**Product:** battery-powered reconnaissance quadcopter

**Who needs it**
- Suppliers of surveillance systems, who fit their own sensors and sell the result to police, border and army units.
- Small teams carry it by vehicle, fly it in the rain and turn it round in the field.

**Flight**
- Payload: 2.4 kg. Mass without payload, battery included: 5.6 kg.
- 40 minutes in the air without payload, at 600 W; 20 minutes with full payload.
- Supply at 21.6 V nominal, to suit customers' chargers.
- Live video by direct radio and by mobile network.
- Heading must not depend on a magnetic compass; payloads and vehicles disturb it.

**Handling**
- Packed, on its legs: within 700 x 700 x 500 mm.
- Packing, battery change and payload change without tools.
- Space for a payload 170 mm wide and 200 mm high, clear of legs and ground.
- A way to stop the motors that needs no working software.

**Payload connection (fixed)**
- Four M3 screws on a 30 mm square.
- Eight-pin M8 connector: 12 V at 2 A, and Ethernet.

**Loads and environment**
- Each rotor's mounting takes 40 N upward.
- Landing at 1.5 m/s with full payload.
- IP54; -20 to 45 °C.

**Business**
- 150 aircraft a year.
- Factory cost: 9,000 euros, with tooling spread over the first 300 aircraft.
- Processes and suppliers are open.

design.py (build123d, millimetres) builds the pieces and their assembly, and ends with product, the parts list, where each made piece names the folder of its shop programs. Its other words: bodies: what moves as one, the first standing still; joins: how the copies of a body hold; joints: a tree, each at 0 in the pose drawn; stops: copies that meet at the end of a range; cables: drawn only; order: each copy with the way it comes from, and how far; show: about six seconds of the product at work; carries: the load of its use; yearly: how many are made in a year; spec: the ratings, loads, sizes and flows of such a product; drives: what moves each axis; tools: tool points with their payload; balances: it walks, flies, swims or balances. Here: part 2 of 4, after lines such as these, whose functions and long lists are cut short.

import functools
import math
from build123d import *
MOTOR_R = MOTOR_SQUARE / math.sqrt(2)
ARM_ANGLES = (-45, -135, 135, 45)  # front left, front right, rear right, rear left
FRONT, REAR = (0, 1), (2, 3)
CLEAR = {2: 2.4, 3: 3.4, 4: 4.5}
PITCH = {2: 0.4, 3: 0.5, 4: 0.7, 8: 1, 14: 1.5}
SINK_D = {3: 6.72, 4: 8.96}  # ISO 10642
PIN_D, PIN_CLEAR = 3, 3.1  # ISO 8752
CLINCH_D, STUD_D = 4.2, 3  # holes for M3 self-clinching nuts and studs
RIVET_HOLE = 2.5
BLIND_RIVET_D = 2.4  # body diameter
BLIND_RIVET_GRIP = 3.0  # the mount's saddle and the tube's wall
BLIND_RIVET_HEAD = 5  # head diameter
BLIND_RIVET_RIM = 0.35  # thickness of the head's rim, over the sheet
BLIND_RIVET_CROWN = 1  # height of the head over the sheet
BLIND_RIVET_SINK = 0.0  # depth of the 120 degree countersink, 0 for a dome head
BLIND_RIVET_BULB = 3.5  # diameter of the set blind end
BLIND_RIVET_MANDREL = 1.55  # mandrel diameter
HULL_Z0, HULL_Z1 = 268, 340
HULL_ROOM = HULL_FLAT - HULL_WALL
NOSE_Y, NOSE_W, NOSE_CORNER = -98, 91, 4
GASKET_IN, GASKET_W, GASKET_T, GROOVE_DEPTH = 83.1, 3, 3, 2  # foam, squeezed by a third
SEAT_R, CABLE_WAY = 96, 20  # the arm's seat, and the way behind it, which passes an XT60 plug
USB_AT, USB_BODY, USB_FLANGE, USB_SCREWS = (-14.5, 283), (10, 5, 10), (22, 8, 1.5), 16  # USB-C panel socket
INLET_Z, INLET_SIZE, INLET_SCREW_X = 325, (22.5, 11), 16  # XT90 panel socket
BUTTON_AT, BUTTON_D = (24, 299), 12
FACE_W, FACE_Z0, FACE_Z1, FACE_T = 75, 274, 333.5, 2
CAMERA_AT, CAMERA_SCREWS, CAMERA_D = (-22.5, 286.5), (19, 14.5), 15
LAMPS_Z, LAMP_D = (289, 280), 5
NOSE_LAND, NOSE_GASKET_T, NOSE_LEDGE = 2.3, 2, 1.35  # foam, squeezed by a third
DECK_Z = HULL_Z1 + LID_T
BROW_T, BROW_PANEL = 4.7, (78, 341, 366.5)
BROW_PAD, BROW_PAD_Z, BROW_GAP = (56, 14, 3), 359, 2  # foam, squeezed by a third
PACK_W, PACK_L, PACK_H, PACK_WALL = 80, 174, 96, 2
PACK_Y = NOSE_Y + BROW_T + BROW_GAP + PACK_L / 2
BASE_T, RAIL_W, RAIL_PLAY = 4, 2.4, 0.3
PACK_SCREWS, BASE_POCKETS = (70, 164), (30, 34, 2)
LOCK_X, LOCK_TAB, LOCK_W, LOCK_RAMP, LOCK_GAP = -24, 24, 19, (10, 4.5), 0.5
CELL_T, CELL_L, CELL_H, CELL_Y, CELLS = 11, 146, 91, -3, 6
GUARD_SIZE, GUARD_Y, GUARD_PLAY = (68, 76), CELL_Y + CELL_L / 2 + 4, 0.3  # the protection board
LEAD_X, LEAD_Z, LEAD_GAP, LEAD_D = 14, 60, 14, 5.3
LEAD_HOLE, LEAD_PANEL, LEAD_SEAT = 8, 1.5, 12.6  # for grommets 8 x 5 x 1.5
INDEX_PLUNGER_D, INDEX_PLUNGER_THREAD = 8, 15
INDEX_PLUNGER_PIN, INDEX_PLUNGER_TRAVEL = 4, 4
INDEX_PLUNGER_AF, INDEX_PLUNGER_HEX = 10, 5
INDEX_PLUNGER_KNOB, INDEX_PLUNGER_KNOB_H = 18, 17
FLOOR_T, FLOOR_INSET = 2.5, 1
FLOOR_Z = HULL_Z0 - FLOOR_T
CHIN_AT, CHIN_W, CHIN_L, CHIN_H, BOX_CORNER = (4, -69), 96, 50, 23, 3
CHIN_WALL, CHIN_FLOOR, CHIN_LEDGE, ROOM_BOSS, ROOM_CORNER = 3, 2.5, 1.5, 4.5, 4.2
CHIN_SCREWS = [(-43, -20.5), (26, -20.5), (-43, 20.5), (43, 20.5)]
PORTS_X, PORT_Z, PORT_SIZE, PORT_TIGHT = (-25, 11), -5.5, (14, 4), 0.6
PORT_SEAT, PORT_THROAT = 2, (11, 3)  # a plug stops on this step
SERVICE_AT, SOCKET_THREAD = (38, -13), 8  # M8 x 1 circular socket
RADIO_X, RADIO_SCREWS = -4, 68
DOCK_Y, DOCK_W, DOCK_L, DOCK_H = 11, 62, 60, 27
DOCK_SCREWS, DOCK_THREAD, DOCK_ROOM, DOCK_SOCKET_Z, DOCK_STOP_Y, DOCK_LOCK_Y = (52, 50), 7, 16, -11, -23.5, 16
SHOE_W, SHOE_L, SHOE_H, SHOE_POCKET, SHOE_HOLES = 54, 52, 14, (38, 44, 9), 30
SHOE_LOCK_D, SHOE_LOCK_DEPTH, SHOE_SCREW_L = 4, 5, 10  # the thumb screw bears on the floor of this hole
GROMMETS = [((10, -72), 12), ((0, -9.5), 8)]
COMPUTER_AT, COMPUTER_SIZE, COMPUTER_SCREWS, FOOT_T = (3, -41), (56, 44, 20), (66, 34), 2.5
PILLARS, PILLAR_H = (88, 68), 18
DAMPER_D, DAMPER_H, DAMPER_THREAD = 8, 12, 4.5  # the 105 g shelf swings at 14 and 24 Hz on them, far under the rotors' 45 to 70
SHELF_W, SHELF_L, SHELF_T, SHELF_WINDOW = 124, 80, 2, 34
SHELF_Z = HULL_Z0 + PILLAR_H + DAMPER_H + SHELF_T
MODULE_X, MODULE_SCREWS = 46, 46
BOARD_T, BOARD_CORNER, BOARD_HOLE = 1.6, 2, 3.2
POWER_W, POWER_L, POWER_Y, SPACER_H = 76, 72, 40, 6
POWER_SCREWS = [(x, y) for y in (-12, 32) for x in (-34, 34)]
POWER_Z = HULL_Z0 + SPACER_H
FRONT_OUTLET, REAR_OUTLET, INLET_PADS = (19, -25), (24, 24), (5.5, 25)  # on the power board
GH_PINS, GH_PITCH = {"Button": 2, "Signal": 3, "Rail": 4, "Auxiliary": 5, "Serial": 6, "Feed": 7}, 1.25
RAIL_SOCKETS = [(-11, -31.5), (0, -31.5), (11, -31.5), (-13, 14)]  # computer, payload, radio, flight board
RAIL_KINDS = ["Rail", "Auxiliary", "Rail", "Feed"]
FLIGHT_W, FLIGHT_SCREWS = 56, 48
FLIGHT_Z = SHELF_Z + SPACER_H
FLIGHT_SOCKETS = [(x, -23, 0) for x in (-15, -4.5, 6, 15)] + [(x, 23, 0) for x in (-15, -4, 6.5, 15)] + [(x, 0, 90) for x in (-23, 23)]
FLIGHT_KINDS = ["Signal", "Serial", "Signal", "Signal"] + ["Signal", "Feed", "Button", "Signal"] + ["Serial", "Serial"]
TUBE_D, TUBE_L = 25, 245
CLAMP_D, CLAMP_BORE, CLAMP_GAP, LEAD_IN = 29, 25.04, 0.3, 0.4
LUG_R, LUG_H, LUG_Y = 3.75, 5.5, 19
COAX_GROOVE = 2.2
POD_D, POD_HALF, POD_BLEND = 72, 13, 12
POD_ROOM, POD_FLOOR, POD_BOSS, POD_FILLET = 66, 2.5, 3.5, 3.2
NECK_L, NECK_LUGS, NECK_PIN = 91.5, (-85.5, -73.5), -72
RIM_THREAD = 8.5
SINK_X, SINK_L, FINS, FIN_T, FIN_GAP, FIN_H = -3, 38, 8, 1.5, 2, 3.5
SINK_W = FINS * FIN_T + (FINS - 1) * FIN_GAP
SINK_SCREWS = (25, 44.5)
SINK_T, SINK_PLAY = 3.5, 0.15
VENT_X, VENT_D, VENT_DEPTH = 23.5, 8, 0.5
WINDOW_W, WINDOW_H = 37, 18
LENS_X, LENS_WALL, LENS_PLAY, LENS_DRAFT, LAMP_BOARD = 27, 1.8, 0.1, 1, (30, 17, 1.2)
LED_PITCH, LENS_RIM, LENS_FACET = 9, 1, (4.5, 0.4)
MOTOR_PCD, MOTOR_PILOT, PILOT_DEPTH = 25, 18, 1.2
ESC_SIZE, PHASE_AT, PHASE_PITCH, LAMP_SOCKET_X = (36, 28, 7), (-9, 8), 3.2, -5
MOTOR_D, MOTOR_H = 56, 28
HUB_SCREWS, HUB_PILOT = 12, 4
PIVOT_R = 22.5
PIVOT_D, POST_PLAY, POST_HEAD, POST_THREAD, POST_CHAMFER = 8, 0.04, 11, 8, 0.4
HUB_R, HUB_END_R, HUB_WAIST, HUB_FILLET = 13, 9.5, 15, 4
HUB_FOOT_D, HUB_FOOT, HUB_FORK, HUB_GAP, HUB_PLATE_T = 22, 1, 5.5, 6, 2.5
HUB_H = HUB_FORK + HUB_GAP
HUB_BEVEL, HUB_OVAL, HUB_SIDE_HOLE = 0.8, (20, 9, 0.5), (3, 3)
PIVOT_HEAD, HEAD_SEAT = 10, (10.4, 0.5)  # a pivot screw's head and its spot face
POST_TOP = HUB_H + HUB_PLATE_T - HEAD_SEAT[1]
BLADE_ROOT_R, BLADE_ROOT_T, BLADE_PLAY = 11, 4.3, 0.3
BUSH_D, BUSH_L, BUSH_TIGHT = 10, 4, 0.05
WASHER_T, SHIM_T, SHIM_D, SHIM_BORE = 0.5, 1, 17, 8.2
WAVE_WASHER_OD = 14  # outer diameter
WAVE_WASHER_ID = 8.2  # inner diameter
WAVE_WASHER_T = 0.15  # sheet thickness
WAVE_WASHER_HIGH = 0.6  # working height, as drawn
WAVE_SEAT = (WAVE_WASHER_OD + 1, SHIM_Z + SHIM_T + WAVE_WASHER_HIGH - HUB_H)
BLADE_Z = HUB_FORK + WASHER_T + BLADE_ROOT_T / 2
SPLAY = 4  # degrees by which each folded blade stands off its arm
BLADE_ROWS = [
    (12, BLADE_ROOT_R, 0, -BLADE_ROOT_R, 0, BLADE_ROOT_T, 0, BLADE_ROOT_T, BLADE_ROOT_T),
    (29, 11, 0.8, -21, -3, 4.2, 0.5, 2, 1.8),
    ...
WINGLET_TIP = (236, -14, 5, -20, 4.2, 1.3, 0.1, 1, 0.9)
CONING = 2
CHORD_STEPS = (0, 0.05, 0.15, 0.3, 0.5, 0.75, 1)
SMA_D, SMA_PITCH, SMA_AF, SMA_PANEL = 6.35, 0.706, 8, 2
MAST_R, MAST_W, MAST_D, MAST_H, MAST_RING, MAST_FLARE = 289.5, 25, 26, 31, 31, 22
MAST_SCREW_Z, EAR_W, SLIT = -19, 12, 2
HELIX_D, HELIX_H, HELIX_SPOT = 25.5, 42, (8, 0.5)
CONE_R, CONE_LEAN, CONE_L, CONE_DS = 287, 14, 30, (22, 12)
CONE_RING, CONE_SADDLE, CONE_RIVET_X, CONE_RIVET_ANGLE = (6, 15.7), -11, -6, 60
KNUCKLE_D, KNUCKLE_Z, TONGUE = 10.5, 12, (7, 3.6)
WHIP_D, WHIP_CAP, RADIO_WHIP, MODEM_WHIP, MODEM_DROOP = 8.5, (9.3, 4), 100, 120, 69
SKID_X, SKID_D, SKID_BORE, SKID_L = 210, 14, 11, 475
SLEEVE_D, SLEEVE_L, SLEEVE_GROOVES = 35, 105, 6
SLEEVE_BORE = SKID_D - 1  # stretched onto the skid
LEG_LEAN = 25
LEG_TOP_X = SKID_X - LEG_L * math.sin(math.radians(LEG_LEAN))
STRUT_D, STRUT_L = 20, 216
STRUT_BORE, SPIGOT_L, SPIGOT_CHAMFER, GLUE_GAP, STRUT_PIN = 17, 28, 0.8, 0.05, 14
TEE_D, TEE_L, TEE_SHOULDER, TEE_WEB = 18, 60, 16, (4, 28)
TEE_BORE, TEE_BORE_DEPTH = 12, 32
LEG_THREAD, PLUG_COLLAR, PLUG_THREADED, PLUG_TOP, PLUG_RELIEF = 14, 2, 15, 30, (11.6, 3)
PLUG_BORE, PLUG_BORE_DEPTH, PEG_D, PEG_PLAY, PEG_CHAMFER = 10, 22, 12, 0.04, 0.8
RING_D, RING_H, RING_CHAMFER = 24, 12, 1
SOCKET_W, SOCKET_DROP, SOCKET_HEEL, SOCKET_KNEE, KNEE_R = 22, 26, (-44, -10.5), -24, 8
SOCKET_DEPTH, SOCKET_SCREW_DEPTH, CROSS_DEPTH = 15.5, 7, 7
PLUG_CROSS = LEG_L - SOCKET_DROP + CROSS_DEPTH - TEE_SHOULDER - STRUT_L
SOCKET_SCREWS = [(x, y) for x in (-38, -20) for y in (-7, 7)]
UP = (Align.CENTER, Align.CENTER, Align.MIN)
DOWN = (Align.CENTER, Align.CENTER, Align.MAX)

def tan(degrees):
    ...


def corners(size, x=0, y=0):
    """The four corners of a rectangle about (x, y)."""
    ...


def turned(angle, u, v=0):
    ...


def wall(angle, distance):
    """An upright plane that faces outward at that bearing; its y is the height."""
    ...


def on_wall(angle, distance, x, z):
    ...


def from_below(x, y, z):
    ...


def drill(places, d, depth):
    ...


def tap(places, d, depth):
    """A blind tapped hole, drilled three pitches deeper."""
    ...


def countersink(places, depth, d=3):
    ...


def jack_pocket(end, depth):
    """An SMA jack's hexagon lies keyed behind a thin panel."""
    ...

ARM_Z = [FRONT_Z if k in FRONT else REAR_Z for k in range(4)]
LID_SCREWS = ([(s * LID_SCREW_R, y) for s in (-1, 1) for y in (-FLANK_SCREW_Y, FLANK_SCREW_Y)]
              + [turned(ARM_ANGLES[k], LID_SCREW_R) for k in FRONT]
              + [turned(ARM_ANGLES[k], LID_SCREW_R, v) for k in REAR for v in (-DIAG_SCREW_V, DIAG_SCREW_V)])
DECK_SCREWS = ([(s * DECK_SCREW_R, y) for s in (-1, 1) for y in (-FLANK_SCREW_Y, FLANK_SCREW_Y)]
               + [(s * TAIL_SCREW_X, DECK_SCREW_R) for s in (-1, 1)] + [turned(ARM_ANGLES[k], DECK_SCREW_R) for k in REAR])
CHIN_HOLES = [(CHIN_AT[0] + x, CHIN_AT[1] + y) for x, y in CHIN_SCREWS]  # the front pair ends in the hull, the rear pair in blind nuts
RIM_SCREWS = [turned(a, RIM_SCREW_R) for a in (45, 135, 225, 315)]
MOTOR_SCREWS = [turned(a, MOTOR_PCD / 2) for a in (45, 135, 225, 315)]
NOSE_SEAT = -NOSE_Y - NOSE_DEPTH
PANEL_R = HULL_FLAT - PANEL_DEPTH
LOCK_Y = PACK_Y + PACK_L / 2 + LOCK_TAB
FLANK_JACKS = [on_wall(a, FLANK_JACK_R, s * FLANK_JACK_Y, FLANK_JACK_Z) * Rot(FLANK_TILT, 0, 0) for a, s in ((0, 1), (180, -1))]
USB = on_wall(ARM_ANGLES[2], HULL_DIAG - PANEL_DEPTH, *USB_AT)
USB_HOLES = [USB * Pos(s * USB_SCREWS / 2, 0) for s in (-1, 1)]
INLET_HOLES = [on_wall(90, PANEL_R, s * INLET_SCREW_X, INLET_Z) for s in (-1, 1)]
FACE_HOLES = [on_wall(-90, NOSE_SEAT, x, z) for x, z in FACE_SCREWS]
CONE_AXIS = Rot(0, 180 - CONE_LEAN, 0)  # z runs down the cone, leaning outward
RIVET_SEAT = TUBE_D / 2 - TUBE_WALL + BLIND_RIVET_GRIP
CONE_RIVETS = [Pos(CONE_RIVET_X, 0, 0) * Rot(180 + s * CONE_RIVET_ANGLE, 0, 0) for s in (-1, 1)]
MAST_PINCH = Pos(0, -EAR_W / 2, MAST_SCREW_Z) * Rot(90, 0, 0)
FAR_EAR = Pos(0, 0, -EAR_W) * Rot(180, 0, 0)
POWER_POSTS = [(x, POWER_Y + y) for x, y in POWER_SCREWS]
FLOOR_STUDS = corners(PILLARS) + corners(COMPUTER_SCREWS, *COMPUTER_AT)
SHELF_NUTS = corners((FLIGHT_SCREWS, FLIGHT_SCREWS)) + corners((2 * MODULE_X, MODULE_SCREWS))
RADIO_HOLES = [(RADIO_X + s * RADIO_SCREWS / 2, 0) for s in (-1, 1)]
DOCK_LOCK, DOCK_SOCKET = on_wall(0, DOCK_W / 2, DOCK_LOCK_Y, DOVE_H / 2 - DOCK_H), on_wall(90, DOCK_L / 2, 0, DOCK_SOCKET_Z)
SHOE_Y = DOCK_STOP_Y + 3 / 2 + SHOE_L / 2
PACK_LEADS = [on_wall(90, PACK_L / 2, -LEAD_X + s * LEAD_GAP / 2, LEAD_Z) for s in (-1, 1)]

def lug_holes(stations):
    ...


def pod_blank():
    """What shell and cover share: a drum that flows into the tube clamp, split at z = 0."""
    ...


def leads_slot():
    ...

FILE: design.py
def make_pod_shell():
    with BuildPart() as shell:
        add(pod_blank())
        drill([(0, 0, POD_HALF)], MOTOR_PILOT + 0.1, PILOT_DEPTH)
        drill([(x, y, POD_HALF) for x, y in MOTOR_SCREWS], CLEAR[3], POD_FLOOR)
        extrude(Pos(0, 0, POD_HALF) * leads_slot(), amount=-POD_FLOOR, mode=Mode.SUBTRACT)
        drill([(x, y, LUG_H) for x, y in lug_holes(NECK_LUGS)], CLEAR[3], LUG_H)
        drill([(NECK_PIN, 0, CLAMP_D / 2 + 1)], PIN_D, 5)
        tap([from_below(x, y, 0) for x, y in RIM_SCREWS], 3, RIM_THREAD)
    return shell.part


def sink_plan(more=0):
    with BuildSketch() as plan:
        with Locations((SINK_X, 0)):
            RectangleRounded(SINK_L + 2 * more, SINK_W + 2 * more, 1.5 + more)
    return plan.sketch


def make_pod_cover():
    with BuildPart() as cover:
        add(pod_blank())
        extrude(Pos(0, 0, POD_HALF) * sink_plan(SINK_PLAY), amount=-POD_FLOOR, mode=Mode.SUBTRACT)
        countersink([(x, y, POD_HALF) for x, y in RIM_SCREWS], POD_HALF)
        countersink([(x, y, POD_HALF) for x, y in corners(SINK_SCREWS)], POD_FLOOR)
        drill([(VENT_X, 0, POD_HALF)], VENT_D + 0.2, VENT_DEPTH)
        drill([(VENT_X, 0, POD_HALF)], CLEAR[3], POD_FLOOR)  # a front pod's drain; on top of a rear pod a vent covers it
        drill([(x, y, LUG_H) for x, y in lug_holes(NECK_LUGS)], 3, LUG_H)
    return cover.part


def sink_flange():
    with BuildSketch() as flange:
        add(sink_plan(2))
        RectangleRounded(SINK_SCREWS[0] + 7, SINK_SCREWS[1] + 7, 3.5)
        fillet([v for v in flange.vertices() if abs(abs(v.Y) - SINK_W / 2 - 2) < 0.3 and abs(abs(v.X) - SINK_SCREWS[0] / 2 - 3.5) < 1e-6 and v.X < 0], 1.6)
    return flange.sketch


def make_heat_sink():
    """Its fins stand flush in the cover's window; z = 0 lies against the cover's inside."""
    with BuildPart() as sink:
        extrude(sink_flange(), amount=-SINK_T)
        extrude(sink_plan(), amount=POD_FLOOR)
        with BuildSketch(Plane.XY.offset(POD_FLOOR)):
            with Locations((SINK_X, 0)), GridLocations(0, FIN_T + FIN_GAP, 1, FINS - 1):
                SlotOverall(SINK_L - 3, FIN_GAP)
        extrude(amount=-FIN_H, mode=Mode.SUBTRACT)
        drill(corners(SINK_SCREWS), 3, SINK_T)
    return sink.part


def lens_body(inset=0):
    """The lens as a solid, or with an inset its hollow."""
    with BuildPart() as body:
        with BuildSketch(Plane.YZ.offset(LENS_X)):
            SlotOverall(WINDOW_W - 2 * (LENS_PLAY + inset), WINDOW_H - 2 * (LENS_PLAY + inset))
        extrude(amount=POD_D / 2 - LENS_X + 1, taper=LENS_DRAFT)
        Cylinder(POD_D / 2 - inset, POD_D, mode=Mode.INTERSECT)
    return body.part


def lens_outside():
    """With a rounded rim, and a square facet before each lamp."""
    with BuildPart() as facets:
        with BuildSketch(Plane.YZ):
            with GridLocations(LED_PITCH, 0, 3, 1):
                Rectangle(LENS_FACET[0], LENS_FACET[0])
        extrude(amount=POD_D)
        Cylinder(POD_D / 2 - LENS_FACET[1], POD_D, mode=Mode.SUBTRACT)
    with BuildPart() as outside:
        add(lens_body())
        fillet([e for e in outside.edges() if e.bounding_box().min.X > LENS_X + 1], LENS_RIM)
        add(facets.part, mode=Mode.SUBTRACT)
    return outside.part


def make_lamp_lens():
    """A cap that is flush with the pod; the lamp board lies on its rim."""
    with BuildPart() as lens:
        add(lens_outside())
        add(lens_body(LENS_WALL), mode=Mode.SUBTRACT)
    return lens.part


def coax_groove(side):
    # From the jack's pocket to the inboard edge: the coax lies in it while the mount slides along the tube
    with Locations((0, 0, side * TUBE_D / 2)):
        Box(MAST_W, COAX_GROOVE, 2 * COAX_GROOVE, align=(Align.MAX, Align.CENTER, Align.CENTER), mode=Mode.SUBTRACT)


def make_helix_mount():
    """A pinch clamp on a rear tube, which flares into the pedestal for a positioning antenna."""
    with BuildPart() as mount:
        Cone(MAST_RING / 2, MAST_D / 2, MAST_FLARE, align=UP)
        Box(MAST_W, 2 * MAST_RING, MAST_H, align=UP, mode=Mode.INTERSECT)
        with BuildSketch(Plane.YZ):
            Circle(MAST_RING / 2)
        extrude(amount=MAST_W / 2, both=True)
        Cylinder(MAST_D / 2, MAST_H, align=UP)
        chamfer(mount.edges().group_by(Axis.Z)[-1], 0.5)
        with BuildSketch(Plane.XZ):
            with Locations((0, MAST_SCREW_Z + 2)):
                SlotCenterToCenter(4, 10, rotation=90)
        extrude(amount=EAR_W / 2, both=True)
        Cylinder(TUBE_D / 2 + 0.1, 2 * MAST_W, rotation=(0, 90, 0), mode=Mode.SUBTRACT)
        Box(2 * MAST_W, SLIT, MAST_RING, align=DOWN, mode=Mode.SUBTRACT)
        drill([MAST_PINCH], CLEAR[3], EAR_W / 2)
        drill([MAST_PINCH * FAR_EAR], 4, EAR_W / 2)
        jack_pocket(Pos(0, 0, MAST_H), MAST_H - SMA_PANEL)
        coax_groove(1)
    return mount.part


def make_whip_mount():
    """A ring and saddle under a front tube, with the cone for a radio antenna."""
    with BuildPart() as mount:
        with BuildSketch(Plane.YZ.offset(CONE_SADDLE)):
            Circle(CLAMP_D / 2)
        extrude(amount=CONE_RING[1] - CONE_SADDLE)
        with BuildSketch(Plane.XZ):
            Polygon((CONE_RING[0], CLAMP_D), (CONE_SADDLE, CLAMP_D), (CONE_SADDLE, -3), (CONE_RING[0] - 5, -3), (CONE_RING[0], 3), align=None)
        extrude(amount=CLAMP_D, both=True, mode=Mode.SUBTRACT)
        with Locations(CONE_AXIS * Pos(0, 0, 8)):
            Cone(CONE_DS[0] / 2, CONE_DS[1] / 2, CONE_L - 8, align=UP)
        Cylinder(TUBE_D / 2 + 0.1, 2 * MAST_W, rotation=(0, 90, 0), mode=Mode.SUBTRACT)
        drill([place * Pos(0, 0, RIVET_SEAT) for place in CONE_RIVETS], RIVET_HOLE, BLIND_RIVET_GRIP)
        drill([place * Pos(0, 0, RIVET_SEAT + 2) for place in CONE_RIVETS], BLIND_RIVET_HEAD + 0.4, 2)  # flat seats for the heads
        jack_pocket(CONE_AXIS * Pos(0, 0, CONE_L), CONE_L - SMA_PANEL)
        coax_groove(-1)
    return mount.part


# ---------------------------------------------------------------- propellers
def hub_plan():
    with BuildSketch() as plan:
        Rectangle(2 * PIVOT_R, HUB_WAIST)
        Circle(HUB_R)
        with GridLocations(2 * PIVOT_R, 0, 2, 1):
            Circle(HUB_END_R)
        fillet([v for v in plan.vertices() if abs(abs(v.Y) - HUB_WAIST / 2) < 1e-6], HUB_FILLET)
    return plan.sketch


PIVOTS = [(s * PIVOT_R, 0) for s in (1, -1)]
HUB_HOLES = [(0, s * HUB_SCREWS / 2) for s in (1, -1)]
HUB_BLOCK = PIVOT_R - BLADE_ROOT_R - BLADE_PLAY
HUB_SIDES = [on_wall(angle, HUB_R, 0, HUB_FORK + 1) for angle in (90, -90)]


def make_hub():
    """z = 0 lies on the motor's seat; the centre block is the blades' stop."""
    with BuildPart() as hub:
        Cylinder(HUB_FOOT_D / 2, HUB_FOOT, align=UP)
        extrude(Pos(0, 0, HUB_FOOT) * hub_plan(), amount=HUB_H - HUB_FOOT)
        with Locations(*[(s * (HUB_BLOCK + HUB_R), 0, HUB_FORK) for s in (-1, 1)]):
            Box(2 * HUB_R, 2 * HUB_R, HUB_GAP, align=UP, mode=Mode.SUBTRACT)
        drill([(0, 0, HUB_H)], HUB_PILOT, HUB_H)
        drill([(x, y, HUB_H) for x, y in HUB_HOLES], CLEAR[3], HUB_H)
        drill([(x, y, HUB_FORK) for x, y in PIVOTS], PIVOT_D, HUB_FORK)
        drill(HUB_SIDES, *HUB_SIDE_HOLE)
    return hub.part


def make_pivot_post():
    # Pushed up through the hub's fork and bonded there, it centres washers, blade and plate as they are laid on; z = 0 as on the hub
    journal = (PIVOT_D - POST_PLAY) / 2
    with BuildPart() as post:
        with BuildSketch(Plane.XZ):
            Polygon((0, 0), (POST_HEAD / 2, 0), (POST_HEAD / 2, HUB_FOOT), (journal, HUB_FOOT), (journal, POST_TOP), (0, POST_TOP), align=None)
        revolve(axis=Axis.Z)
        chamfer(post.edges().group_by(Axis.Z)[-1], POST_CHAMFER)
        tap([(0, 0, POST_TOP)], 4, POST_THREAD)
    return post.part


def hub_oval():
    with BuildSketch() as oval:
        SlotOverall(*HUB_OVAL[:2], rotation=90)
    return oval.sketch


def make_hub_plate():
    with BuildPart() as plate:
        extrude(hub_plan(), amount=HUB_PLATE_T)
        chamfer(plate.edges().group_by(Axis.Z)[-1], HUB_BEVEL)
        extrude(Pos(0, 0, HUB_PLATE_T) * hub_oval(), amount=-HUB_OVAL[2], mode=Mode.SUBTRACT)
        drill([(0, 0, HUB_PLATE_T)], HUB_PILOT, HUB_PLATE_T)
        drill([(x, y, HUB_PLATE_T) for x, y in HUB_HOLES], CLEAR[3], HUB_PLATE_T)
        drill([(x, y, HUB_PLATE_T) for x, y in PIVOTS], PIVOT_D, HUB_PLATE_T)
        drill([(x, y, HUB_PLATE_T) for x, y in PIVOTS], *HEAD_SEAT)
        drill([from_below(x, y, 0) for x, y in PIVOTS], *WAVE_SEAT)
    return plate.part


def blade_curve(row, side, hand):
    """The upper (1) or lower (-1) face of a blade's section, or its camber line (0), from the leading edge back."""
    x, y0, z0, y1, z1, thick, camber, nose, tail = row
    points, rise = [], (x - BLADE_ROWS[0][0]) * tan(CONING)
    for u in CHORD_STEPS:
        edge = nose + (tail - nose) * u
        half = (edge + (thick - edge) * 2.6 * math.sqrt(u) * (1 - u)) / 2
        points.append(Vector(x, hand * (y0 + (y1 - y0) * u), rise + z0 + (z1 - z0) * u + 4 * camber * u * (1 - u) + side * half))
    return Edge.make_spline(points, parameters=list(CHORD_STEPS))


def blade_section(row, hand):
    upper, lower = blade_curve(row, 1, hand), blade_curve(row, -1, hand)
    return Face(Wire([upper, Edge.make_line(upper @ 1, lower @ 1), lower, Edge.make_line(lower @ 0, upper @ 0)]))


@functools.cache
def blade(hand):
    with BuildPart() as wing:
        with BuildSketch():
            Circle(BLADE_ROOT_R)
            Rectangle(BLADE_ROWS[0][0], 2 * BLADE_ROOT_R, align=(Align.MIN, Align.CENTER))
            Circle((BUSH_D - BUSH_TIGHT) / 2, mode=Mode.SUBTRACT)
        extrude(amount=BLADE_ROOT_T / 2, both=True)
        loft([blade_section(row, hand) for row in BLADE_ROWS])
        loft([blade_section(row, hand) for row in (BLADE_ROWS[-1], WINGLET_TIP)], ruled=True)
    return wing.part


def make_anticlockwise_blade():
    return blade(1)


def make_clockwise_blade():
    with BuildPart() as wing:
        add(mirror(blade(1), about=Plane.XZ, mode=Mode.PRIVATE))
    return wing.part


# ---------------------------------------------------------------- landing gear
SOCKET_FACE = Rot(0, -LEG_LEAN, 0) * from_below(0, 0, -SOCKET_DROP)
CROSS_SCREWS = [SOCKET_FACE * on_wall(angle, SOCKET_W / 2, 0, -CROSS_DEPTH) for angle in (90, -90)]
PLUG_CROSS_HOLE = on_wall(90, PEG_D / 2, 0, PLUG_CROSS)


def socket_profile():
    """Seen along y; the leg's axis meets the deck at the origin."""
    outer, inner = [turned(LEG_LEAN, s * SOCKET_W / 2, -SOCKET_DROP) for s in (1, -1)]
    knee = (SOCKET_KNEE, SOCKET_HEEL[1])
    with BuildSketch() as profile:
        Polygon((SOCKET_HEEL[0], 0), SOCKET_HEEL, knee, inner, outer, turned(LEG_LEAN, SOCKET_W / 2, -SOCKET_DROP / 2), (SOCKET_W / 4, 0), align=None)
        for corner, radius in ((SOCKET_HEEL, 3), (knee, KNEE_R)):
            fillet([v for v in profile.vertices() if math.dist((v.X, v.Y), corner) < 0.01], radius)
    return profile.sketch


def make_leg_socket():
    with BuildPart() as socket:
        extrude(Plane.XZ * socket_profile(), amount=SOCKET_W / 2, both=True)
        tap(SOCKET_SCREWS, 4, SOCKET_SCREW_DEPTH)
        drill([SOCKET_FACE], PEG_D, SOCKET_DEPTH)
        countersink(CROSS_SCREWS, SOCKET_W / 2, 4)  # these screws hold the leg in and keep its skid fore and aft
    return socket.part


def make_leg_plug():
    # Bonded and pinned into the strut, on whose end z = 0 lies; its peg stands in the socket
    with BuildPart() as plug:
        with BuildSketch(Plane.XZ):
            shank, relief, peg = STRUT_BORE / 2 - GLUE_GAP, PLUG_COLLAR + PLUG_RELIEF[1], (PEG_D - PEG_PLAY) / 2
            Polygon((0, -SPIGOT_L), (shank, -SPIGOT_L), (shank, 0), (STRUT_D / 2, 0), (STRUT_D / 2, PLUG_COLLAR), (PLUG_RELIEF[0] / 2, PLUG_COLLAR), (PLUG_RELIEF[0] / 2, relief),
                    (LEG_THREAD / 2, relief), (LEG_THREAD / 2, PLUG_THREADED - (LEG_THREAD / 2 - peg)), (peg, PLUG_THREADED), (peg, PLUG_TOP), (0, PLUG_TOP), align=None)
        revolve(axis=Axis.Z)
        for end, size in ((0, SPIGOT_CHAMFER), (-1, PEG_CHAMFER)):
            chamfer(plug.edges().group_by(Axis.Z)[end], size)
        drill([from_below(0, 0, -SPIGOT_L)], PLUG_BORE, PLUG_BORE_DEPTH)
        drill([on_wall(0, STRUT_D / 2, 0, -STRUT_PIN)], PIN_D, STRUT_D)
        drill([PLUG_CROSS_HOLE], 4, PEG_D)  # M4
    return plug.part


def make_lock_ring():
    """Knurled; run up against the socket, it takes out the leg's play and carries the landing."""
    with BuildPart() as ring:
        Cylinder(RING_D / 2, RING_H, align=UP)
        chamfer(ring.edges().filter_by(GeomType.CIRCLE), RING_CHAMFER)
        drill([(0, 0, RING_H)], LEG_THREAD, RING_H)
    return ring.part


def make_strut():
    with BuildPart() as strut:
        Cylinder(STRUT_D / 2, STRUT_L, align=UP)
        drill([(0, 0, STRUT_L)], STRUT_BORE, STRUT_L)
        drill([on_wall(0, STRUT_D / 2, 0, z) for z in (STRUT_PIN, STRUT_L - STRUT_PIN)], PIN_D, STRUT_D)
    return strut.part


def make_skid():
    """Sanded for its bond; its ends stay open."""
    with BuildPart() as skid:
        with BuildSketch(Plane.XZ):
            Circle(SKID_D / 2 - GLUE_GAP)
            Circle(SKID_BORE / 2, mode=Mode.SUBTRACT)
        extrude(amount=SKID_L / 2, both=True)
    return skid.part


TEE_TOP = TEE_SHOULDER + SPIGOT_L
TEE_END, TEE_PIN = on_wall(90, TEE_L / 2, 0, 0), on_wall(0, STRUT_D / 2, 0, TEE_SHOULDER + STRUT_PIN)


def tee_blank():
    with BuildPart() as tee:
        Cylinder(TEE_D / 2, TEE_L, rotation=(90, 0, 0))
        Sphere(STRUT_D / 2, arc_size2=0)
        Cylinder(STRUT_D / 2, TEE_SHOULDER, align=UP)
        Cylinder(STRUT_BORE / 2 - GLUE_GAP, TEE_TOP, align=UP)
        chamfer(tee.edges().group_by(Axis.Z)[-1], SPIGOT_CHAMFER)
        with BuildSketch(Plane.YZ):
            Polygon((0, 0), (TEE_WEB[1], 0), (TEE_WEB[1], TEE_D / 2), (STRUT_D / 2, TEE_SHOULDER), (0, TEE_SHOULDER), align=None)
            mirror(about=Plane.YZ)
        extrude(amount=TEE_WEB[0] / 2, both=True)
    return tee.part


def make_skid_tee():
    """Bonded on the skid; bonded and pinned in the strut."""
    with BuildPart() as tee:
        add(tee_blank())
        drill([TEE_END], SKID_D, TEE_L)
        drill([(0, 0, TEE_TOP)], TEE_BORE, TEE_BORE_DEPTH)
        drill([TEE_PIN], PIN_D, STRUT_D)
    return tee.part


def make_skid_sleeve():
    pitch = SLEEVE_L / (SLEEVE_GROOVES + 1)
    with BuildPart() as sleeve:
        Cylinder(SLEEVE_D / 2, SLEEVE_L)
        fillet(sleeve.edges().filter_by(GeomType.CIRCLE), 1.5)
        with Locations(*[(0, 0, (k + 1) * pitch - SLEEVE_L / 2) for k in range(SLEEVE_GROOVES)]):
            Torus(SLEEVE_D / 2 + 0.5, 2, mode=Mode.SUBTRACT)
        Cylinder(SLEEVE_BORE / 2, SLEEVE_L, mode=Mode.SUBTRACT)
    return sleeve.part


# ---------------------------------------------------------------- bought parts
def shank(d, length):
    with Locations((0, 0, 0.6 * PITCH[d] - length)):
        Cylinder(d / 2, length - 0.6 * PITCH[d], align=UP)
        Cone(d / 2 - 0.6 * PITCH[d], d / 2, 0.6 * PITCH[d], align=DOWN)


def hex_socket(top, across, depth):
    with BuildSketch(Plane.XY.offset(top)) as socket:
        RegularPolygon(across / 2, 6, major_radius=False)
    extrude(socket.sketch, amount=-depth, mode=Mode.SUBTRACT)


def make_cap_screw(length):
    with BuildPart() as screw:  # ISO 4762 M3
        Cylinder(5.5 / 2, 3, align=UP)
        chamfer(screw.edges().group_by(Axis.Z)[-1], 0.25)
        shank(3, length)
        hex_socket(3, 2.5, 1.6)
    return screw.part


def make_button_screw(d, length):
    head, high = 1.9 * d, 0.55 * d
    with BuildPart() as screw:  # ISO 7380
        with BuildSketch(Plane.XZ):
            with BuildLine():
                Polyline((0.4 * d, high), (0, high), (0, 0), (head / 2, 0), (head / 2, 0.15 * high))
                RadiusArc((head / 2, 0.15 * high), (0.4 * d, high), -1.1 * d)
            make_face()
        revolve(axis=Axis.Z)
        shank(d, length)
        hex_socket(high, 0.5 * d + 0.5, 0.35 * d)
    return screw.part


def make_countersunk_screw(d, length):
    with BuildPart() as screw:  # ISO 10642
        Cone(d / 2, SINK_D[d] / 2, (SINK_D[d] - d) / 2, align=DOWN)
        shank(d, length)
        hex_socket(0, 0.5 * d + 0.5, 0.37 * d)
    return screw.part


def make_pan_screw(d, length):
    with BuildPart() as screw:  # ISO 7045
        Cylinder(d / 2 + 1, 0.8 * d, align=UP)
        fillet(screw.edges().group_by(Axis.Z)[-1], 0.4 * d)
        with Locations((0, 0, 0.8 * d)), PolarLocations(0, 2, angular_range=180):
            Box(d, 0.5, 0.9, align=DOWN, mode=Mode.SUBTRACT)
        shank(d, length)
    return screw.part


def make_stud(length):
    """z = 0 is flush with the back of its sheet."""
    with BuildPart() as stud:
        Cylinder(STUD_D / 2, length, align=UP)
        chamfer(stud.edges().group_by(Axis.Z)[-1], 0.35)
    return stud.part


def make_clinch_nut(blind=False):
    with BuildPart() as nut:
        Cylinder(CLINCH_D / 2, 0.9, align=DOWN)
        Cylinder(6.3 / 2, 1.5, align=UP)
        if blind:
            Cylinder(3.85 / 2, 8.6, align=UP)
        drill([from_below(0, 0, -0.9)], 3, 7)
    return nut.part


def make_lock_nut():
    with BuildPart() as nut:  # ISO 10511 M3
        add(make_nut(5.5, 3, 2.4))
        Cylinder(5.2 / 2, 4, align=UP)
        fillet(nut.edges().group_by(Axis.Z)[-1], 0.4)
        drill([(0, 0, 4)], 3, 4)
    return nut.part


def make_blind_rivet_body():
    bore, back = BLIND_RIVET_MANDREL / 2, -BLIND_RIVET_GRIP
    with BuildPart() as body:
        with BuildSketch(Plane.XZ):
            with BuildLine():
                Polyline((BLIND_RIVET_HEAD / 2, BLIND_RIVET_RIM), (BLIND_RIVET_HEAD / 2, 0), (BLIND_RIVET_D / 2, -BLIND_RIVET_SINK), (BLIND_RIVET_D / 2, back))
                Spline((BLIND_RIVET_D / 2, back), (BLIND_RIVET_BULB / 2, back - 0.4 * BLIND_RIVET_D), (0.54 * BLIND_RIVET_D, back - BLIND_RIVET_D), tangents=((1, 0), (-0.2, -1)))  # swollen by the mandrel
                Polyline((0.54 * BLIND_RIVET_D, back - BLIND_RIVET_D), (bore, back - BLIND_RIVET_D), (bore, BLIND_RIVET_CROWN))
                ThreePointArc((bore, BLIND_RIVET_CROWN), (0.32 * BLIND_RIVET_HEAD, BLIND_RIVET_RIM + 0.72 * (BLIND_RIVET_CROWN - BLIND_RIVET_RIM)), (BLIND_RIVET_HEAD / 2, BLIND_RIVET_RIM))
            make_face()
        revolve(axis=Axis.Z)
    return body.part


def make_blind_rivet_mandrel():
    top, tail = 0.3 * BLIND_RIVET_CROWN, -BLIND_RIVET_GRIP - BLIND_RIVET_D
    with BuildPart() as mandrel:
        with Locations((0, 0, (top + tail) / 2)):
            Cylinder(BLIND_RIVET_MANDREL / 2, top - tail)  # broken off inside the head
        with Locations((0, 0, tail - 0.2 * BLIND_RIVET_D)):
            Cylinder(0.46 * BLIND_RIVET_D, 0.4 * BLIND_RIVET_D)
        fillet(mandrel.edges().group_by(Axis.Z)[0], 0.25 * BLIND_RIVET_D)
    return mandrel.part


def make_cable_tie():
    """Drawn tight round a lead that runs along z."""
    r = LEAD_D / 2
    with BuildPart() as tie:
        add(make_sleeve(LEAD_D + 2, LEAD_D, 2.5, Align.CENTER))
        with Locations((0, r + 2.3, 0)):
            Box(5, 3.6, 4.7)
    return tie.part


def make_pivot_screw():
    with BuildPart() as screw:  # wafer head, M4 x 6
        Cylinder(PIVOT_HEAD / 2, 1.5, align=UP)
        chamfer(screw.edges().group_by(Axis.Z)[-1], 0.4)
        shank(4, 6)
        hex_socket(1.5, 2.5, 2)
    return screw.part


def make_index_plunger_body():
    with BuildPart() as body:
        Cylinder(INDEX_PLUNGER_D / 2, INDEX_PLUNGER_THREAD, align=DOWN)
        chamfer(body.edges().group_by(Axis.Z)[0], 0.6)
        with BuildSketch():
            RegularPolygon(INDEX_PLUNGER_AF / 2, 6, major_radius=False)
        extrude(amount=INDEX_PLUNGER_HEX)
        Cylinder(INDEX_PLUNGER_PIN / 2 + 0.03, 4 * INDEX_PLUNGER_THREAD, mode=Mode.SUBTRACT)
    return body.part

def make_index_plunger_pin():
    # With its knob, and with the pin out
    low, r, high = INDEX_PLUNGER_HEX + 0.3, INDEX_PLUNGER_KNOB / 2, INDEX_PLUNGER_KNOB_H
    with BuildPart() as plunger:
        with Locations((0, 0, low + 1)):
            Cylinder(INDEX_PLUNGER_PIN / 2, INDEX_PLUNGER_THREAD + INDEX_PLUNGER_TRAVEL + low + 1, align=DOWN)
        chamfer(plunger.edges().group_by(Axis.Z)[0], 0.3)
        with BuildSketch(Plane.XZ):
            with BuildLine():
                neck = Spline((0.62 * r, low), (0.94 * r, low + 0.55 * high), tangents=((-0.1, 1), (1, 0.9)))
                rim = ThreePointArc(neck @ 1, (r, low + 0.65 * high), (0.93 * r, low + 0.76 * high))
                crown = Spline(rim @ 1, (0, low + high), tangents=((-0.6, 0.5), (-1, 0)))
                Polyline(crown @ 1, (0, low), neck @ 0)
            make_face()
        revolve(axis=Axis.Z)
    return plunger.part


def make_thumb_screw(length):
    with BuildPart() as screw:
        with Locations((0, 0, 7.5)):
            Cylinder(6, 2.5, align=DOWN)
            with PolarLocations(6, 34):
                Box(0.6, 0.6, 2.5, rotation=(0, 0, 45), align=DOWN, mode=Mode.SUBTRACT)  # straight knurl
        Cylinder(3, 5, align=UP)
        shank(3, length)
    return screw.part


def make_sleeve(outside, bore, length, align=UP):
    """Washers, spacers, inserts and bearing rings."""
    with BuildPart() as sleeve:
        Cylinder(outside / 2, length, align=align)
        Cylinder(bore / 2, length, align=align, mode=Mode.SUBTRACT)
    return sleeve.part


def wave_washer_helper(radius):
    turns = [math.radians(10 * i) for i in range(36)]
    wave = (WAVE_WASHER_HIGH - WAVE_WASHER_T) / 2
    return Edge.make_spline([(radius * math.cos(a), radius * math.sin(a), wave + wave * math.cos(3 * a)) for a in turns], periodic=True)


def make_wave_washer_washer():
    with BuildPart() as washer:
        sheet = Face.make_surface_from_curves(wave_washer_helper(WAVE_WASHER_ID / 2), wave_washer_helper(WAVE_WASHER_OD / 2))  # the waved underside
        extrude(sheet, amount=WAVE_WASHER_T, dir=(0, 0, 1))
    return washer.part


def make_spring_pin(length):
    with BuildPart() as pin:  # ISO 8752, as pressed in
        Cylinder(PIN_D / 2, length, align=UP)
        chamfer(pin.edges().filter_by(GeomType.CIRCLE), 0.3)
        Cylinder(PIN_D / 2 - 0.6, length, align=UP, mode=Mode.SUBTRACT)
        Box(0.36, PIN_D, length, align=(Align.CENTER, Align.MAX, Align.MIN), mode=Mode.SUBTRACT)
    return pin.part


def make_nut(across, d, high):
    with BuildPart() as nut:
        with BuildSketch():
            RegularPolygon(across / 2, 6, major_radius=False)
            Circle(d / 2, mode=Mode.SUBTRACT)
        extrude(amount=high)
    return nut.part


def make_grommet(hole, bore, sheet, lip=2):
    """The panel lies between z = 0 and -sheet."""
    with BuildPart() as grommet:
        with Locations((0, 0, 0), (0, 0, -sheet - 1.8)):
            Cylinder(hole / 2 + lip, 1.8, align=UP)
        fillet(grommet.edges().group_by(Axis.Z)[0] + grommet.edges().group_by(Axis.Z)[-1], 1.2)
        Cylinder(hole / 2, sheet, align=DOWN)
        Cylinder(bore / 2, 4 * sheet + 4, mode=Mode.SUBTRACT)
    return grommet.part


def make_damper():
    with BuildPart() as damper:
        Cylinder(DAMPER_D / 2, DAMPER_H, align=UP)
        shank(3, DAMPER_THREAD)
        drill([(0, 0, DAMPER_H)], 3, DAMPER_THREAD)
    return damper.part


def make_vent(d):
    with BuildPart() as vent:
        Cylinder(d / 2, 0.4, align=UP)
    return vent.part


# The motor, a 5010 outrunner: z = 0 lies on the pod
BEARING_SEATS, BEARING_W = (2.5, 17), 5
STATOR_D, STATOR_Z, STATOR_H, TEETH, MAGNETS = 49, 9, 10, 24, 28
BELL_Z, CAP_Z = 5, 23.5


def make_motor_base():
    with BuildPart() as base:
        with BuildSketch(Plane.XZ):
            Polygon((7.5, -1), (MOTOR_PILOT / 2, -1), (MOTOR_PILOT / 2, 0), (24, 0), (24, 1.5), (MOTOR_D / 2 - 0.5, 1.5), (MOTOR_D / 2 - 0.5, 4.5), (24, 4.5), (24, 3),
                    (16, 3), (16, 4.5), (10, 4.5), (10, 22), (7.5, 22), (7.5, BEARING_SEATS[1]), (6.5, BEARING_SEATS[1]), (6.5, BEARING_SEATS[0] + BEARING_W),
                    (7.5, BEARING_SEATS[0] + BEARING_W), align=None)
        revolve(axis=Axis.Z)
        drill([from_below(x, y, 0) for x, y in MOTOR_SCREWS], 3, 4.5)
        extrude(leads_slot(), amount=4.5, mode=Mode.SUBTRACT)
    return base.part


def stator_plan():
    with BuildSketch() as plan:
        Circle(STATOR_D / 2)
        Circle(STATOR_D / 2 - 1.2, mode=Mode.SUBTRACT)
        with PolarLocations(STATOR_D / 2, TEETH, 180 / TEETH):
            Rectangle(4, 1.4, mode=Mode.SUBTRACT)
        with PolarLocations(19, TEETH):
            Rectangle(9, 2)
        Circle(15)
        Circle(10, mode=Mode.SUBTRACT)
    return plan.sketch


def make_motor_stator():
    with BuildPart() as stator:
        extrude(Pos(0, 0, STATOR_Z) * stator_plan(), amount=STATOR_H)
    return stator.part


def make_motor_windings():
    with BuildPart() as coils:
        with BuildSketch(Plane.XY.offset(STATOR_Z - 2.5)):
            with PolarLocations(19.2, TEETH):
                Rectangle(7.6, 3.8)
        extrude(amount=STATOR_H + 5)
        with BuildSketch(Plane.XY.offset(STATOR_Z - 4)):  # the phase connections
            Circle(20.5)
            Circle(16.5, mode=Mode.SUBTRACT)
        extrude(amount=1.5)
        extrude(Pos(0, 0, STATOR_Z) * stator_plan(), amount=STATOR_H, mode=Mode.SUBTRACT)
    return coils.part


def make_motor_ring():
    with BuildPart() as ring:
        add(make_sleeve(MOTOR_D, MOTOR_D - 3, CAP_Z - BELL_Z).moved(Pos(0, 0, BELL_Z)))
        with BuildSketch(Plane.XY.offset(STATOR_Z - 1)):
            with PolarLocations(STATOR_D / 2 + 1.3, MAGNETS):
                Rectangle(2, 4.4)
        extrude(amount=STATOR_H + 2)
    return ring.part


def make_motor_cap():
    """The bell's cap, with the shaft and the propeller's pilot."""
    with BuildPart() as cap:
        with BuildSketch(Plane.XZ):
            rim, groove = MOTOR_D / 2, BEARING_SEATS[0]
            Polygon((0, 0.5), (3, 0.5), (3, groove - 0.7), (2.5, groove - 0.7), (2.5, groove), (3, groove), (3, 22), (4.4, 22), (4.4, 22.5), (12, 22.5), (14, 25),
                    (rim - 1.5, 24.5), (rim - 1.5, CAP_Z), (rim, CAP_Z), (rim, 25.5), (rim - 1, 26.3), (HUB_FOOT_D / 2 + 1, 27.5), (HUB_FOOT_D / 2, MOTOR_H),
                    (HUB_PILOT / 2 - 0.01, MOTOR_H), (HUB_PILOT / 2 - 0.01, MOTOR_H + 3.6), (HUB_PILOT / 2 - 0.4, MOTOR_H + 4), (0, MOTOR_H + 4), align=None)
        revolve(axis=Axis.Z)
        drill([(*turned(90, x, y), MOTOR_H) for x, y in HUB_HOLES], 3, 5)
    return cap.part


def make_motor_clip():
    with BuildPart() as clip:  # DIN 6799, 5
        add(make_sleeve(11, 5, 0.7))
        Box(6, 4.2, 0.7, align=(Align.MIN, Align.CENTER, Align.MIN), mode=Mode.SUBTRACT)
    return clip.part


def make_speed_controller():
    with BuildPart() as potted:
        Box(*ESC_SIZE, align=UP)
        fillet(potted.edges().filter_by(Axis.Z), 2)
        chamfer(potted.edges().group_by(Axis.Z)[-1], 0.5)
    return potted.part


def make_module(size, holes):
    """A shielded module on a foot plate with screw holes."""
    with BuildPart() as module:
        with BuildSketch():
            RectangleRounded(max(size[0], 2 * max(x for x, y in holes) + 8), max(size[1], 2 * max(y for x, y in holes) + 8), 2)
            with Locations(*holes):
                Circle(3.2 / 2, mode=Mode.SUBTRACT)
        extrude(amount=FOOT_T)
        Box(*size, align=UP)
        chamfer(module.edges().group_by(Axis.Z)[-1], 0.8)
    return module.part


def make_camera():
    """z = 0 lies against the back of the faceplate."""
    with BuildPart() as camera:
        Box(24, 19, 4, align=DOWN)
        Box(14, 19, 12, align=DOWN)
        Cylinder(CAMERA_D / 2, FACE_T + 4, align=UP)
        chamfer(camera.edges().group_by(Axis.Z)[-1], 0.8)
        with Locations((0, 0, FACE_T + 1.5)):
            Sphere(6, arc_size1=0, align=UP)
        drill(corners(CAMERA_SCREWS), 2, 4)
    return camera.part


def make_nose_lamp():
    with BuildPart() as lamp:  # a 5 mm LED
        Cylinder(5.8 / 2, 1, align=UP)
        Cylinder(LAMP_D / 2, 6.1, align=UP)
        with Locations((0, 0, 6.1)):
            Sphere(LAMP_D / 2, arc_size1=0, align=UP)
        Box(3, 0.5, 4, align=DOWN)
    return lamp.part


def make_panel_socket():
    with BuildPart() as socket:
        Cylinder(5, 1.5, align=UP)
        Cylinder(4, 8, align=DOWN)
        drill([(0, 0, 1.5)], 6.4, 3)
        drill([(0, 0, -1.5), *[(*turned(k * 360 / 7, 1.8), -1.5) for k in range(7)]], 0.8, 3)
    return socket.part


def make_usb_socket():
    """z = 0 lies on its panel."""
    with BuildPart() as socket:
        with BuildSketch():
            SlotOverall(*USB_FLANGE[:2])
            with GridLocations(USB_SCREWS, 0, 2, 1):
                Circle(CLEAR[2] / 2, mode=Mode.SUBTRACT)
        extrude(amount=USB_FLANGE[2])
        Box(*USB_BODY, align=DOWN)
        with BuildSketch(Plane.XY.offset(USB_FLANGE[2])):
            SlotOverall(8.4, 2.6)
            Rectangle(6.7, 0.7, mode=Mode.SUBTRACT)
        extrude(amount=-6.2, mode=Mode.SUBTRACT)
    return socket.part


def make_button():
    with BuildPart() as button:
        Cylinder(7, 1.5, align=UP)
        chamfer(button.edges().group_by(Axis.Z)[-1], 0.8)
        Cylinder(4.5, 2, align=UP)
        Cylinder(BUTTON_D / 2, 14, align=DOWN)
    return button.part


def make_socket(size, depth, flange=0):
    """A keyed plug's socket, which stands on z = 0 and opens upward."""
    with BuildPart() as socket:
        Box(*size, align=UP)
        if flange:
            with BuildSketch(Plane.XY.offset(size[2])):
                SlotOverall(2 * flange + 10, size[1] + 3)
                with GridLocations(2 * flange, 0, 2, 1):
                    Circle(3.2 / 2, mode=Mode.SUBTRACT)
            extrude(amount=-3)
        extrude(Pos(0, 0, size[2]) * keyed(size), amount=-depth, mode=Mode.SUBTRACT)
    return socket.part


def keyed(size, tight=0):
    """On XT60 and XT90 the chamfered side, at -x, is minus."""
    with BuildSketch() as tongue:
        Rectangle(0.88 * size[0] + tight, 0.76 * size[1] + tight)
        chamfer(tongue.vertices().group_by(Axis.X)[0], 0.22 * size[1])
    return tongue.sketch


def make_plug(size, depth, grip):
    with BuildPart() as plug:
        with Locations((0, 0, size[2])):
            Box(0.95 * size[0], 0.95 * size[1], grip, align=UP)
        chamfer(plug.edges().group_by(Axis.Z)[-1], 0.1 * size[1])
        extrude(Pos(0, 0, size[2]) * keyed(size, 0.03), amount=-depth)
    return plug.part


def jst_gh(pins):
    return (4.5 + (pins - 1) * GH_PITCH, 4.25, 4.2), 3, 2.8


XT90, XT60, GH = ((*INLET_SIZE, 14), 9, 15), ((15.6, 8.2, 16), 7, 9), jst_gh(4)  # socket, depth, plug's grip
GH_SIZES = {kind: jst_gh(pins) for kind, pins in GH_PINS.items()}
BARE_XT90, THREE_POLE = (*XT90[:2], 10), ((15, 6, 10), 6, 7)


def make_cell():
    with BuildPart() as cell:
        Box(CELL_T, CELL_L, CELL_H, align=UP)
        fillet(cell.edges().filter_by(Axis.Y), 1.5)
        with Locations(*[(0, CELL_L / 2 + 2, z) for z in (24, 64)]):
            Box(1, 4, 18)  # tabs
    return cell.part


def make_protection_board():
    with BuildPart() as guard:
        Box(*GUARD_SIZE, BOARD_T, align=UP)
        Box(56, 60, BOARD_T + 2.4, align=UP)
    return guard.part


def make_jack():
    """z = 0 lies against the back of its panel."""
    with BuildPart() as jack:
        with BuildSketch():
            RegularPolygon(SMA_AF / 2, 6, major_radius=False)
        extrude(amount=-2)
        Cylinder(SMA_D / 2, 9, align=UP)
        Cylinder(1.75, 7, align=DOWN)
        drill([(0, 0, 9)], 4.6, 2)
    return jack.part


def make_helix_antenna():
    with BuildPart() as radome:
        Cylinder(HELIX_D / 2, HELIX_H, align=UP)
        fillet(radome.edges().group_by(Axis.Z)[-1], 2)
        chamfer(radome.edges().group_by(Axis.Z)[0], 0.5)
        drill([(0, 0, HELIX_H)], *HELIX_SPOT)
        drill([from_below(0, 0, 0)], SMA_D, 7.5)
    return radome.part


def make_antenna_base():
    """Its knuckle turns about y, and folds toward +x."""
    with BuildPart() as base:
        Cylinder(KNUCKLE_D / 2, KNUCKLE_Z, align=UP)
        with Locations((0, 0, KNUCKLE_Z)):
            Sphere(KNUCKLE_D / 2, arc_size1=0, align=UP)
        with Locations((-TONGUE[0] / 2 - 0.02, 0, KNUCKLE_Z - TONGUE[0] / 2 - 0.02)):
            Box(KNUCKLE_D, TONGUE[1], KNUCKLE_D, align=(Align.MIN, Align.CENTER, Align.MIN), mode=Mode.SUBTRACT)
        drill([on_wall(90, KNUCKLE_D, 0, KNUCKLE_Z)], 2.5, 2 * KNUCKLE_D)
        drill([from_below(0, 0, 0)], SMA_D, 7.5)
    return base.part


def make_whip(length):
    """The origin is the knuckle."""
    start = KNUCKLE_D / 2 + 0.15
    with BuildPart() as whip:
        with BuildSketch(Plane.XZ):
            Polygon((0, start), (KNUCKLE_D / 2, start), (WHIP_D / 2, start + 12), (WHIP_D / 2, length), (0, length), align=None)
        revolve(axis=Axis.Z)
        with Locations((0, 0, length)):
            Cylinder(WHIP_CAP[0] / 2, WHIP_CAP[1], align=DOWN)
        fillet(whip.edges().group_by(Axis.Z)[-1], 1.2)
        Box(*TONGUE, start, align=UP)
        Cylinder(TONGUE[0] / 2, TONGUE[1], rotation=(90, 0, 0))
        Cylinder(2.5 / 2, KNUCKLE_D - 0.5, rotation=(90, 0, 0))
    return whip.part


# ---------------------------------------------------------------- places
def lift(z):
    return Pos(0, 0, z)


def each(frames, places):
    return [frame * place for frame in frames for place in places]


def above(points, z):
    return [Pos(x, y, z) for x, y in points]


def below(points, z):
    return [from_below(x, y, z) for x, y in points]


OVER = Rot(180, 0, 0)
ARMS = [lift(z) * Rot(0, 0, angle) for z, angle in zip(ARM_Z, ARM_ANGLES)]
ROOTS = each(ARMS, [Pos(SEAT_R, 0, 0)])
PODS = [arm * Pos(MOTOR_R, 0, 0) * Rot(0 if k in FRONT else 180, 0, 0) for k, arm in enumerate(ARMS)]
COVERS = each(PODS, [OVER])
MOTORS = each(PODS, [lift(POD_HALF)])
HUBS = each(MOTORS, [lift(MOTOR_H) * Rot(0, 0, 90)])
PIVOT_AXES = each(HUBS, above(PIVOTS, 0))
OPENS = [-1 if (n % 2 == 0) == (n // 2 in FRONT) else 1 for n in range(len(PIVOT_AXES))]  # the sense in which each blade unfolds, seen from above
BLADES = [Pos((pivot * lift(BLADE_Z)).position) * Rot(0, 0, ARM_ANGLES[n // 2] + 180 + OPENS[n] * SPLAY) for n, pivot in enumerate(PIVOT_AXES)]  # always the same way up
SPIN = (-1, 1, -1, 1)  # seen from above, 1 is anticlockwise
CONES = [ARMS[k] * Pos(CONE_R, 0, 0) for k in FRONT]
MASTS = [ARMS[k] * Pos(MAST_R, 0, 0) for k in REAR]
RIVETS = each(CONES, [place * lift(RIVET_SEAT) for place in CONE_RIVETS])
CONE_ENDS, MAST_TOPS = each(CONES, [CONE_AXIS * lift(CONE_L)]), each(MASTS, [lift(MAST_H)])
ANTENNA_BASES = CONE_ENDS + each(FLANK_JACKS, [lift(1.5) * Rot(0, 0, -90)])
KNUCKLES = each(ANTENNA_BASES, [lift(KNUCKLE_Z)])
JACKS = each(CONE_ENDS + MAST_TOPS + FLANK_JACKS, [lift(-SMA_PANEL)])
SIDES = [Rot(0, 0, 0), Rot(0, 0, 180)]
LEGS = each(SIDES, [Pos(SKID_X, 0, SLEEVE_D / 2) * Rot(0, -LEG_LEAN, 0)])
LEG_TOPS = each(SIDES, [Pos(LEG_TOP_X, 0, FLOOR_Z)])
SKID_ENDS = each(LEGS, [Rot(s * 90, 0, 0) * lift(SKID_L / 2) for s in (1, -1)])
CHIN, DOCK = Pos(*CHIN_AT, FLOOR_Z), Pos(0, DOCK_Y, FLOOR_Z)
FACE = wall(-90, NOSE_SEAT).location
PACK = Pos(0, PACK_Y, DECK_Z + BASE_T)
POWER, FLIGHT = Pos(0, POWER_Y, POWER_Z), lift(FLIGHT_Z)
INLET = on_wall(90, PANEL_R + 3 - XT90[0][2], 0, INLET_Z)
BUTTON = on_wall(90, PANEL_R, *BUTTON_AT)
OUTLETS = ([POWER * Pos(s * FRONT_OUTLET[0], FRONT_OUTLET[1], BOARD_T + XT60[0][1] / 2) * wall(90 - s * 90, 0).location for s in (1, -1)]
           + [POWER * Pos(s * REAR_OUTLET[0], REAR_OUTLET[1], BOARD_T) * Rot(0, 0, 90) for s in (-1, 1)])
HEADERS = each([POWER], above(RAIL_SOCKETS, BOARD_T)) + [FLIGHT * Pos(x, y, BOARD_T) * Rot(0, 0, a) for x, y, a in FLIGHT_SOCKETS]
HEADER_KINDS = RAIL_KINDS + FLIGHT_KINDS
SUPPLY = POWER * Pos(0, INLET_PADS[1], BOARD_T) * Rot(0, 0, 180)
PINCHES = each(MASTS, [MAST_PINCH])
ESC_FLOOR = POD_FLOOR + SINK_T - POD_HALF
ESC_TOP = ESC_FLOOR + ESC_SIZE[2]
PHASE_PLUG = on_wall(0, PHASE_AT[0], PHASE_AT[1], ESC_TOP + THREE_POLE[0][1] / 2)
LAMP_PLUG = on_wall(-90, ESC_SIZE[1] / 2, LAMP_SOCKET_X, ESC_FLOOR + ESC_SIZE[2] / 2)
LOCK = Pos(LOCK_X, LOCK_Y, DECK_Z)
RADIO, COMPUTER = CHIN * Pos(RADIO_X, 0, CHIN_FLOOR - CHIN_H), Pos(*COMPUTER_AT, HULL_Z0)
RADIO_SIZE, MODULE_SIZE = (60, 30, 9), (26, 38, 9)
MODULE_HOLES = [(0, s * MODULE_SCREWS / 2) for s in (-1, 1)]
RECEIVER, MODEM = [Pos(s * MODULE_X, 0, SHELF_Z) for s in (1, -1)]
LEAD_HOLES = each([PACK], PACK_LEADS)
HULL_INSERTS = above(LID_SCREWS, HULL_Z1) + below(DECK_SCREWS + CHIN_HOLES[:2], HULL_Z0) + INLET_HOLES

PLACES = {
    "Hull": [Pos()],
    "Top deck": [Pos()],
    "Bottom deck": [lift(FLOOR_Z)],
    "Keel": [lift(HULL_Z0)],
    "Deck gasket": [lift(HULL_Z0 + GROOVE_DEPTH - GASKET_T), lift(HULL_Z1 - GROOVE_DEPTH)],
    "Hull insert": HULL_INSERTS,
    "Nose insert": FACE_HOLES,
    "Service insert": USB_HOLES,
    "Service socket": [USB],
    "Service screw": each(USB_HOLES, [lift(USB_FLANGE[2])]),
    "Lock bush": [LOCK],
    "Brow pad": [on_wall(90, NOSE_Y + BROW_T, 0, BROW_PAD_Z)],
    "Lid washer": above(LID_SCREWS, DECK_Z),
    "Lid screw": above(LID_SCREWS, DECK_Z + WASHER_T),
    "Stud": above(FLOOR_STUDS, FLOOR_Z) + each([CHIN], above(RADIO_HOLES, -CHIN_H)),
    "Long stud": above(POWER_POSTS, FLOOR_Z),
    "Blind nut": above(CHIN_HOLES[2:], HULL_Z0),
    "Lock nut": each([CHIN], above(RADIO_HOLES, CHIN_FLOOR - CHIN_H + FOOT_T)) + each([COMPUTER], above(corners(COMPUTER_SCREWS), FOOT_T)) + each([POWER], above(POWER_SCREWS, BOARD_T + WASHER_T)),
    "Deck screw": below(DECK_SCREWS, FLOOR_Z),
    "Nose gasket": [FACE * lift(-NOSE_LEDGE)],
    "Faceplate": [FACE],
    "Faceplate screw": each(FACE_HOLES, [lift(FACE_T)]),
    "Camera": [FACE * Pos(*CAMERA_AT)],
    "Camera screw": each([FACE], above(corners(CAMERA_SCREWS, *CAMERA_AT), FACE_T)),
    "Nose lamp": [FACE * Pos(0, z, -4) for z in LAMPS_Z],
    "Radio housing": [CHIN],
    "Radio gasket": [CHIN * lift(-GROOVE_DEPTH)],
    "Housing screw": each([CHIN], below(CHIN_SCREWS, -CHIN_H)),
    "Port plug": [CHIN * on_wall(-90, CHIN_L / 2 - PORT_SEAT, x, PORT_Z) for x in PORTS_X],
    "Panel socket": [CHIN * on_wall(-90, CHIN_L / 2, *SERVICE_AT), DOCK * DOCK_SOCKET],
    "Mesh radio": [RADIO],
    "Payload dock": [DOCK],
    "Dock screw": each([DOCK], above(corners(DOCK_SCREWS), FLOOR_T)),
    "Stop screw": [DOCK * Pos(0, DOCK_STOP_Y, -DOCK_ROOM)],
    "Payload shoe": [DOCK * Pos(0, SHOE_Y, -DOCK_H)],
    "Payload thumb screw": [DOCK * DOCK_LOCK * lift(SHOE_SCREW_L - SHOE_LOCK_DEPTH - (DOCK_W - SHOE_W) / 2)],
    "Radio grommet": [Pos(*GROMMETS[0][0], HULL_Z0)],
    "Payload grommet": [Pos(*GROMMETS[1][0], HULL_Z0)],
    "Computer": [COMPUTER],
    "Receiver": [RECEIVER],
    "Modem": [MODEM],
    "Module screw": each([RECEIVER, MODEM], above(MODULE_HOLES, FOOT_T)),
    "Pillar": above(corners(PILLARS), HULL_Z0),
    "Pillar screw": above(corners(PILLARS), SHELF_Z),
    "Shelf": [lift(SHELF_Z - SHELF_T)],
    "Shelf nut": below(SHELF_NUTS, SHELF_Z - SHELF_T),
    "Spacer": above(POWER_POSTS, HULL_Z0) + above(corners((FLIGHT_SCREWS, FLIGHT_SCREWS)), SHELF_Z),
    "Power board": [POWER],
    "Power board washer": each([POWER], above(POWER_SCREWS, BOARD_T)),
    "Supply socket": [SUPPLY],
    "Supply plug": [SUPPLY],
    "Arm socket": OUTLETS,
    "Arm plug": OUTLETS,
    **{f"{kind} {half}": [place for place, its in zip(HEADERS, HEADER_KINDS) if its == kind] for kind in GH_PINS for half in ("socket", "plug")},
    "Damper": above(corners(PILLARS), HULL_Z0 + PILLAR_H),
    "Flight board": [FLIGHT],
    "Flight board screw": each([FLIGHT], above(corners((FLIGHT_SCREWS, FLIGHT_SCREWS)), BOARD_T)),
    "Battery socket": [INLET],
    "Battery plug": [INLET],
    "Inlet screw": each(INLET_HOLES, [lift(3)]),
    "Safety button": [BUTTON],
    "Button nut": [BUTTON * lift(HULL_ROOM - PANEL_R) * OVER],
    "Battery case": [PACK],
    "Battery base": [PACK * lift(-BASE_T)],
    "Battery insert": each([PACK], below(corners(PACK_SCREWS), 0)),
    "Battery screw": each([PACK], below(corners(PACK_SCREWS), -BASE_T)),
    "Cell": [PACK * Pos((k - (CELLS - 1) / 2) * CELL_T, CELL_Y, 0) for k in range(CELLS)],
    "Cell pad": [PACK * Pos(0, CELL_Y, CELL_H)],
    "Side pad": [PACK * Pos(0, CELL_Y, 0) * on_wall(angle, CELLS * CELL_T / 2, 0, CELL_H / 2) for angle in (0, 180)],
    "Protection board": [PACK * on_wall(90, GUARD_Y, 0, CELL_H / 2 + 4)],
    "Lead grommet": each(LEAD_HOLES, [lift(LEAD_PANEL - PACK_WALL)]),
    "Lead tie": each(LEAD_HOLES, [lift(-PACK_WALL - 4.2)]),
    "Plunger nut": [LOCK * lift(LOCK_GAP)],
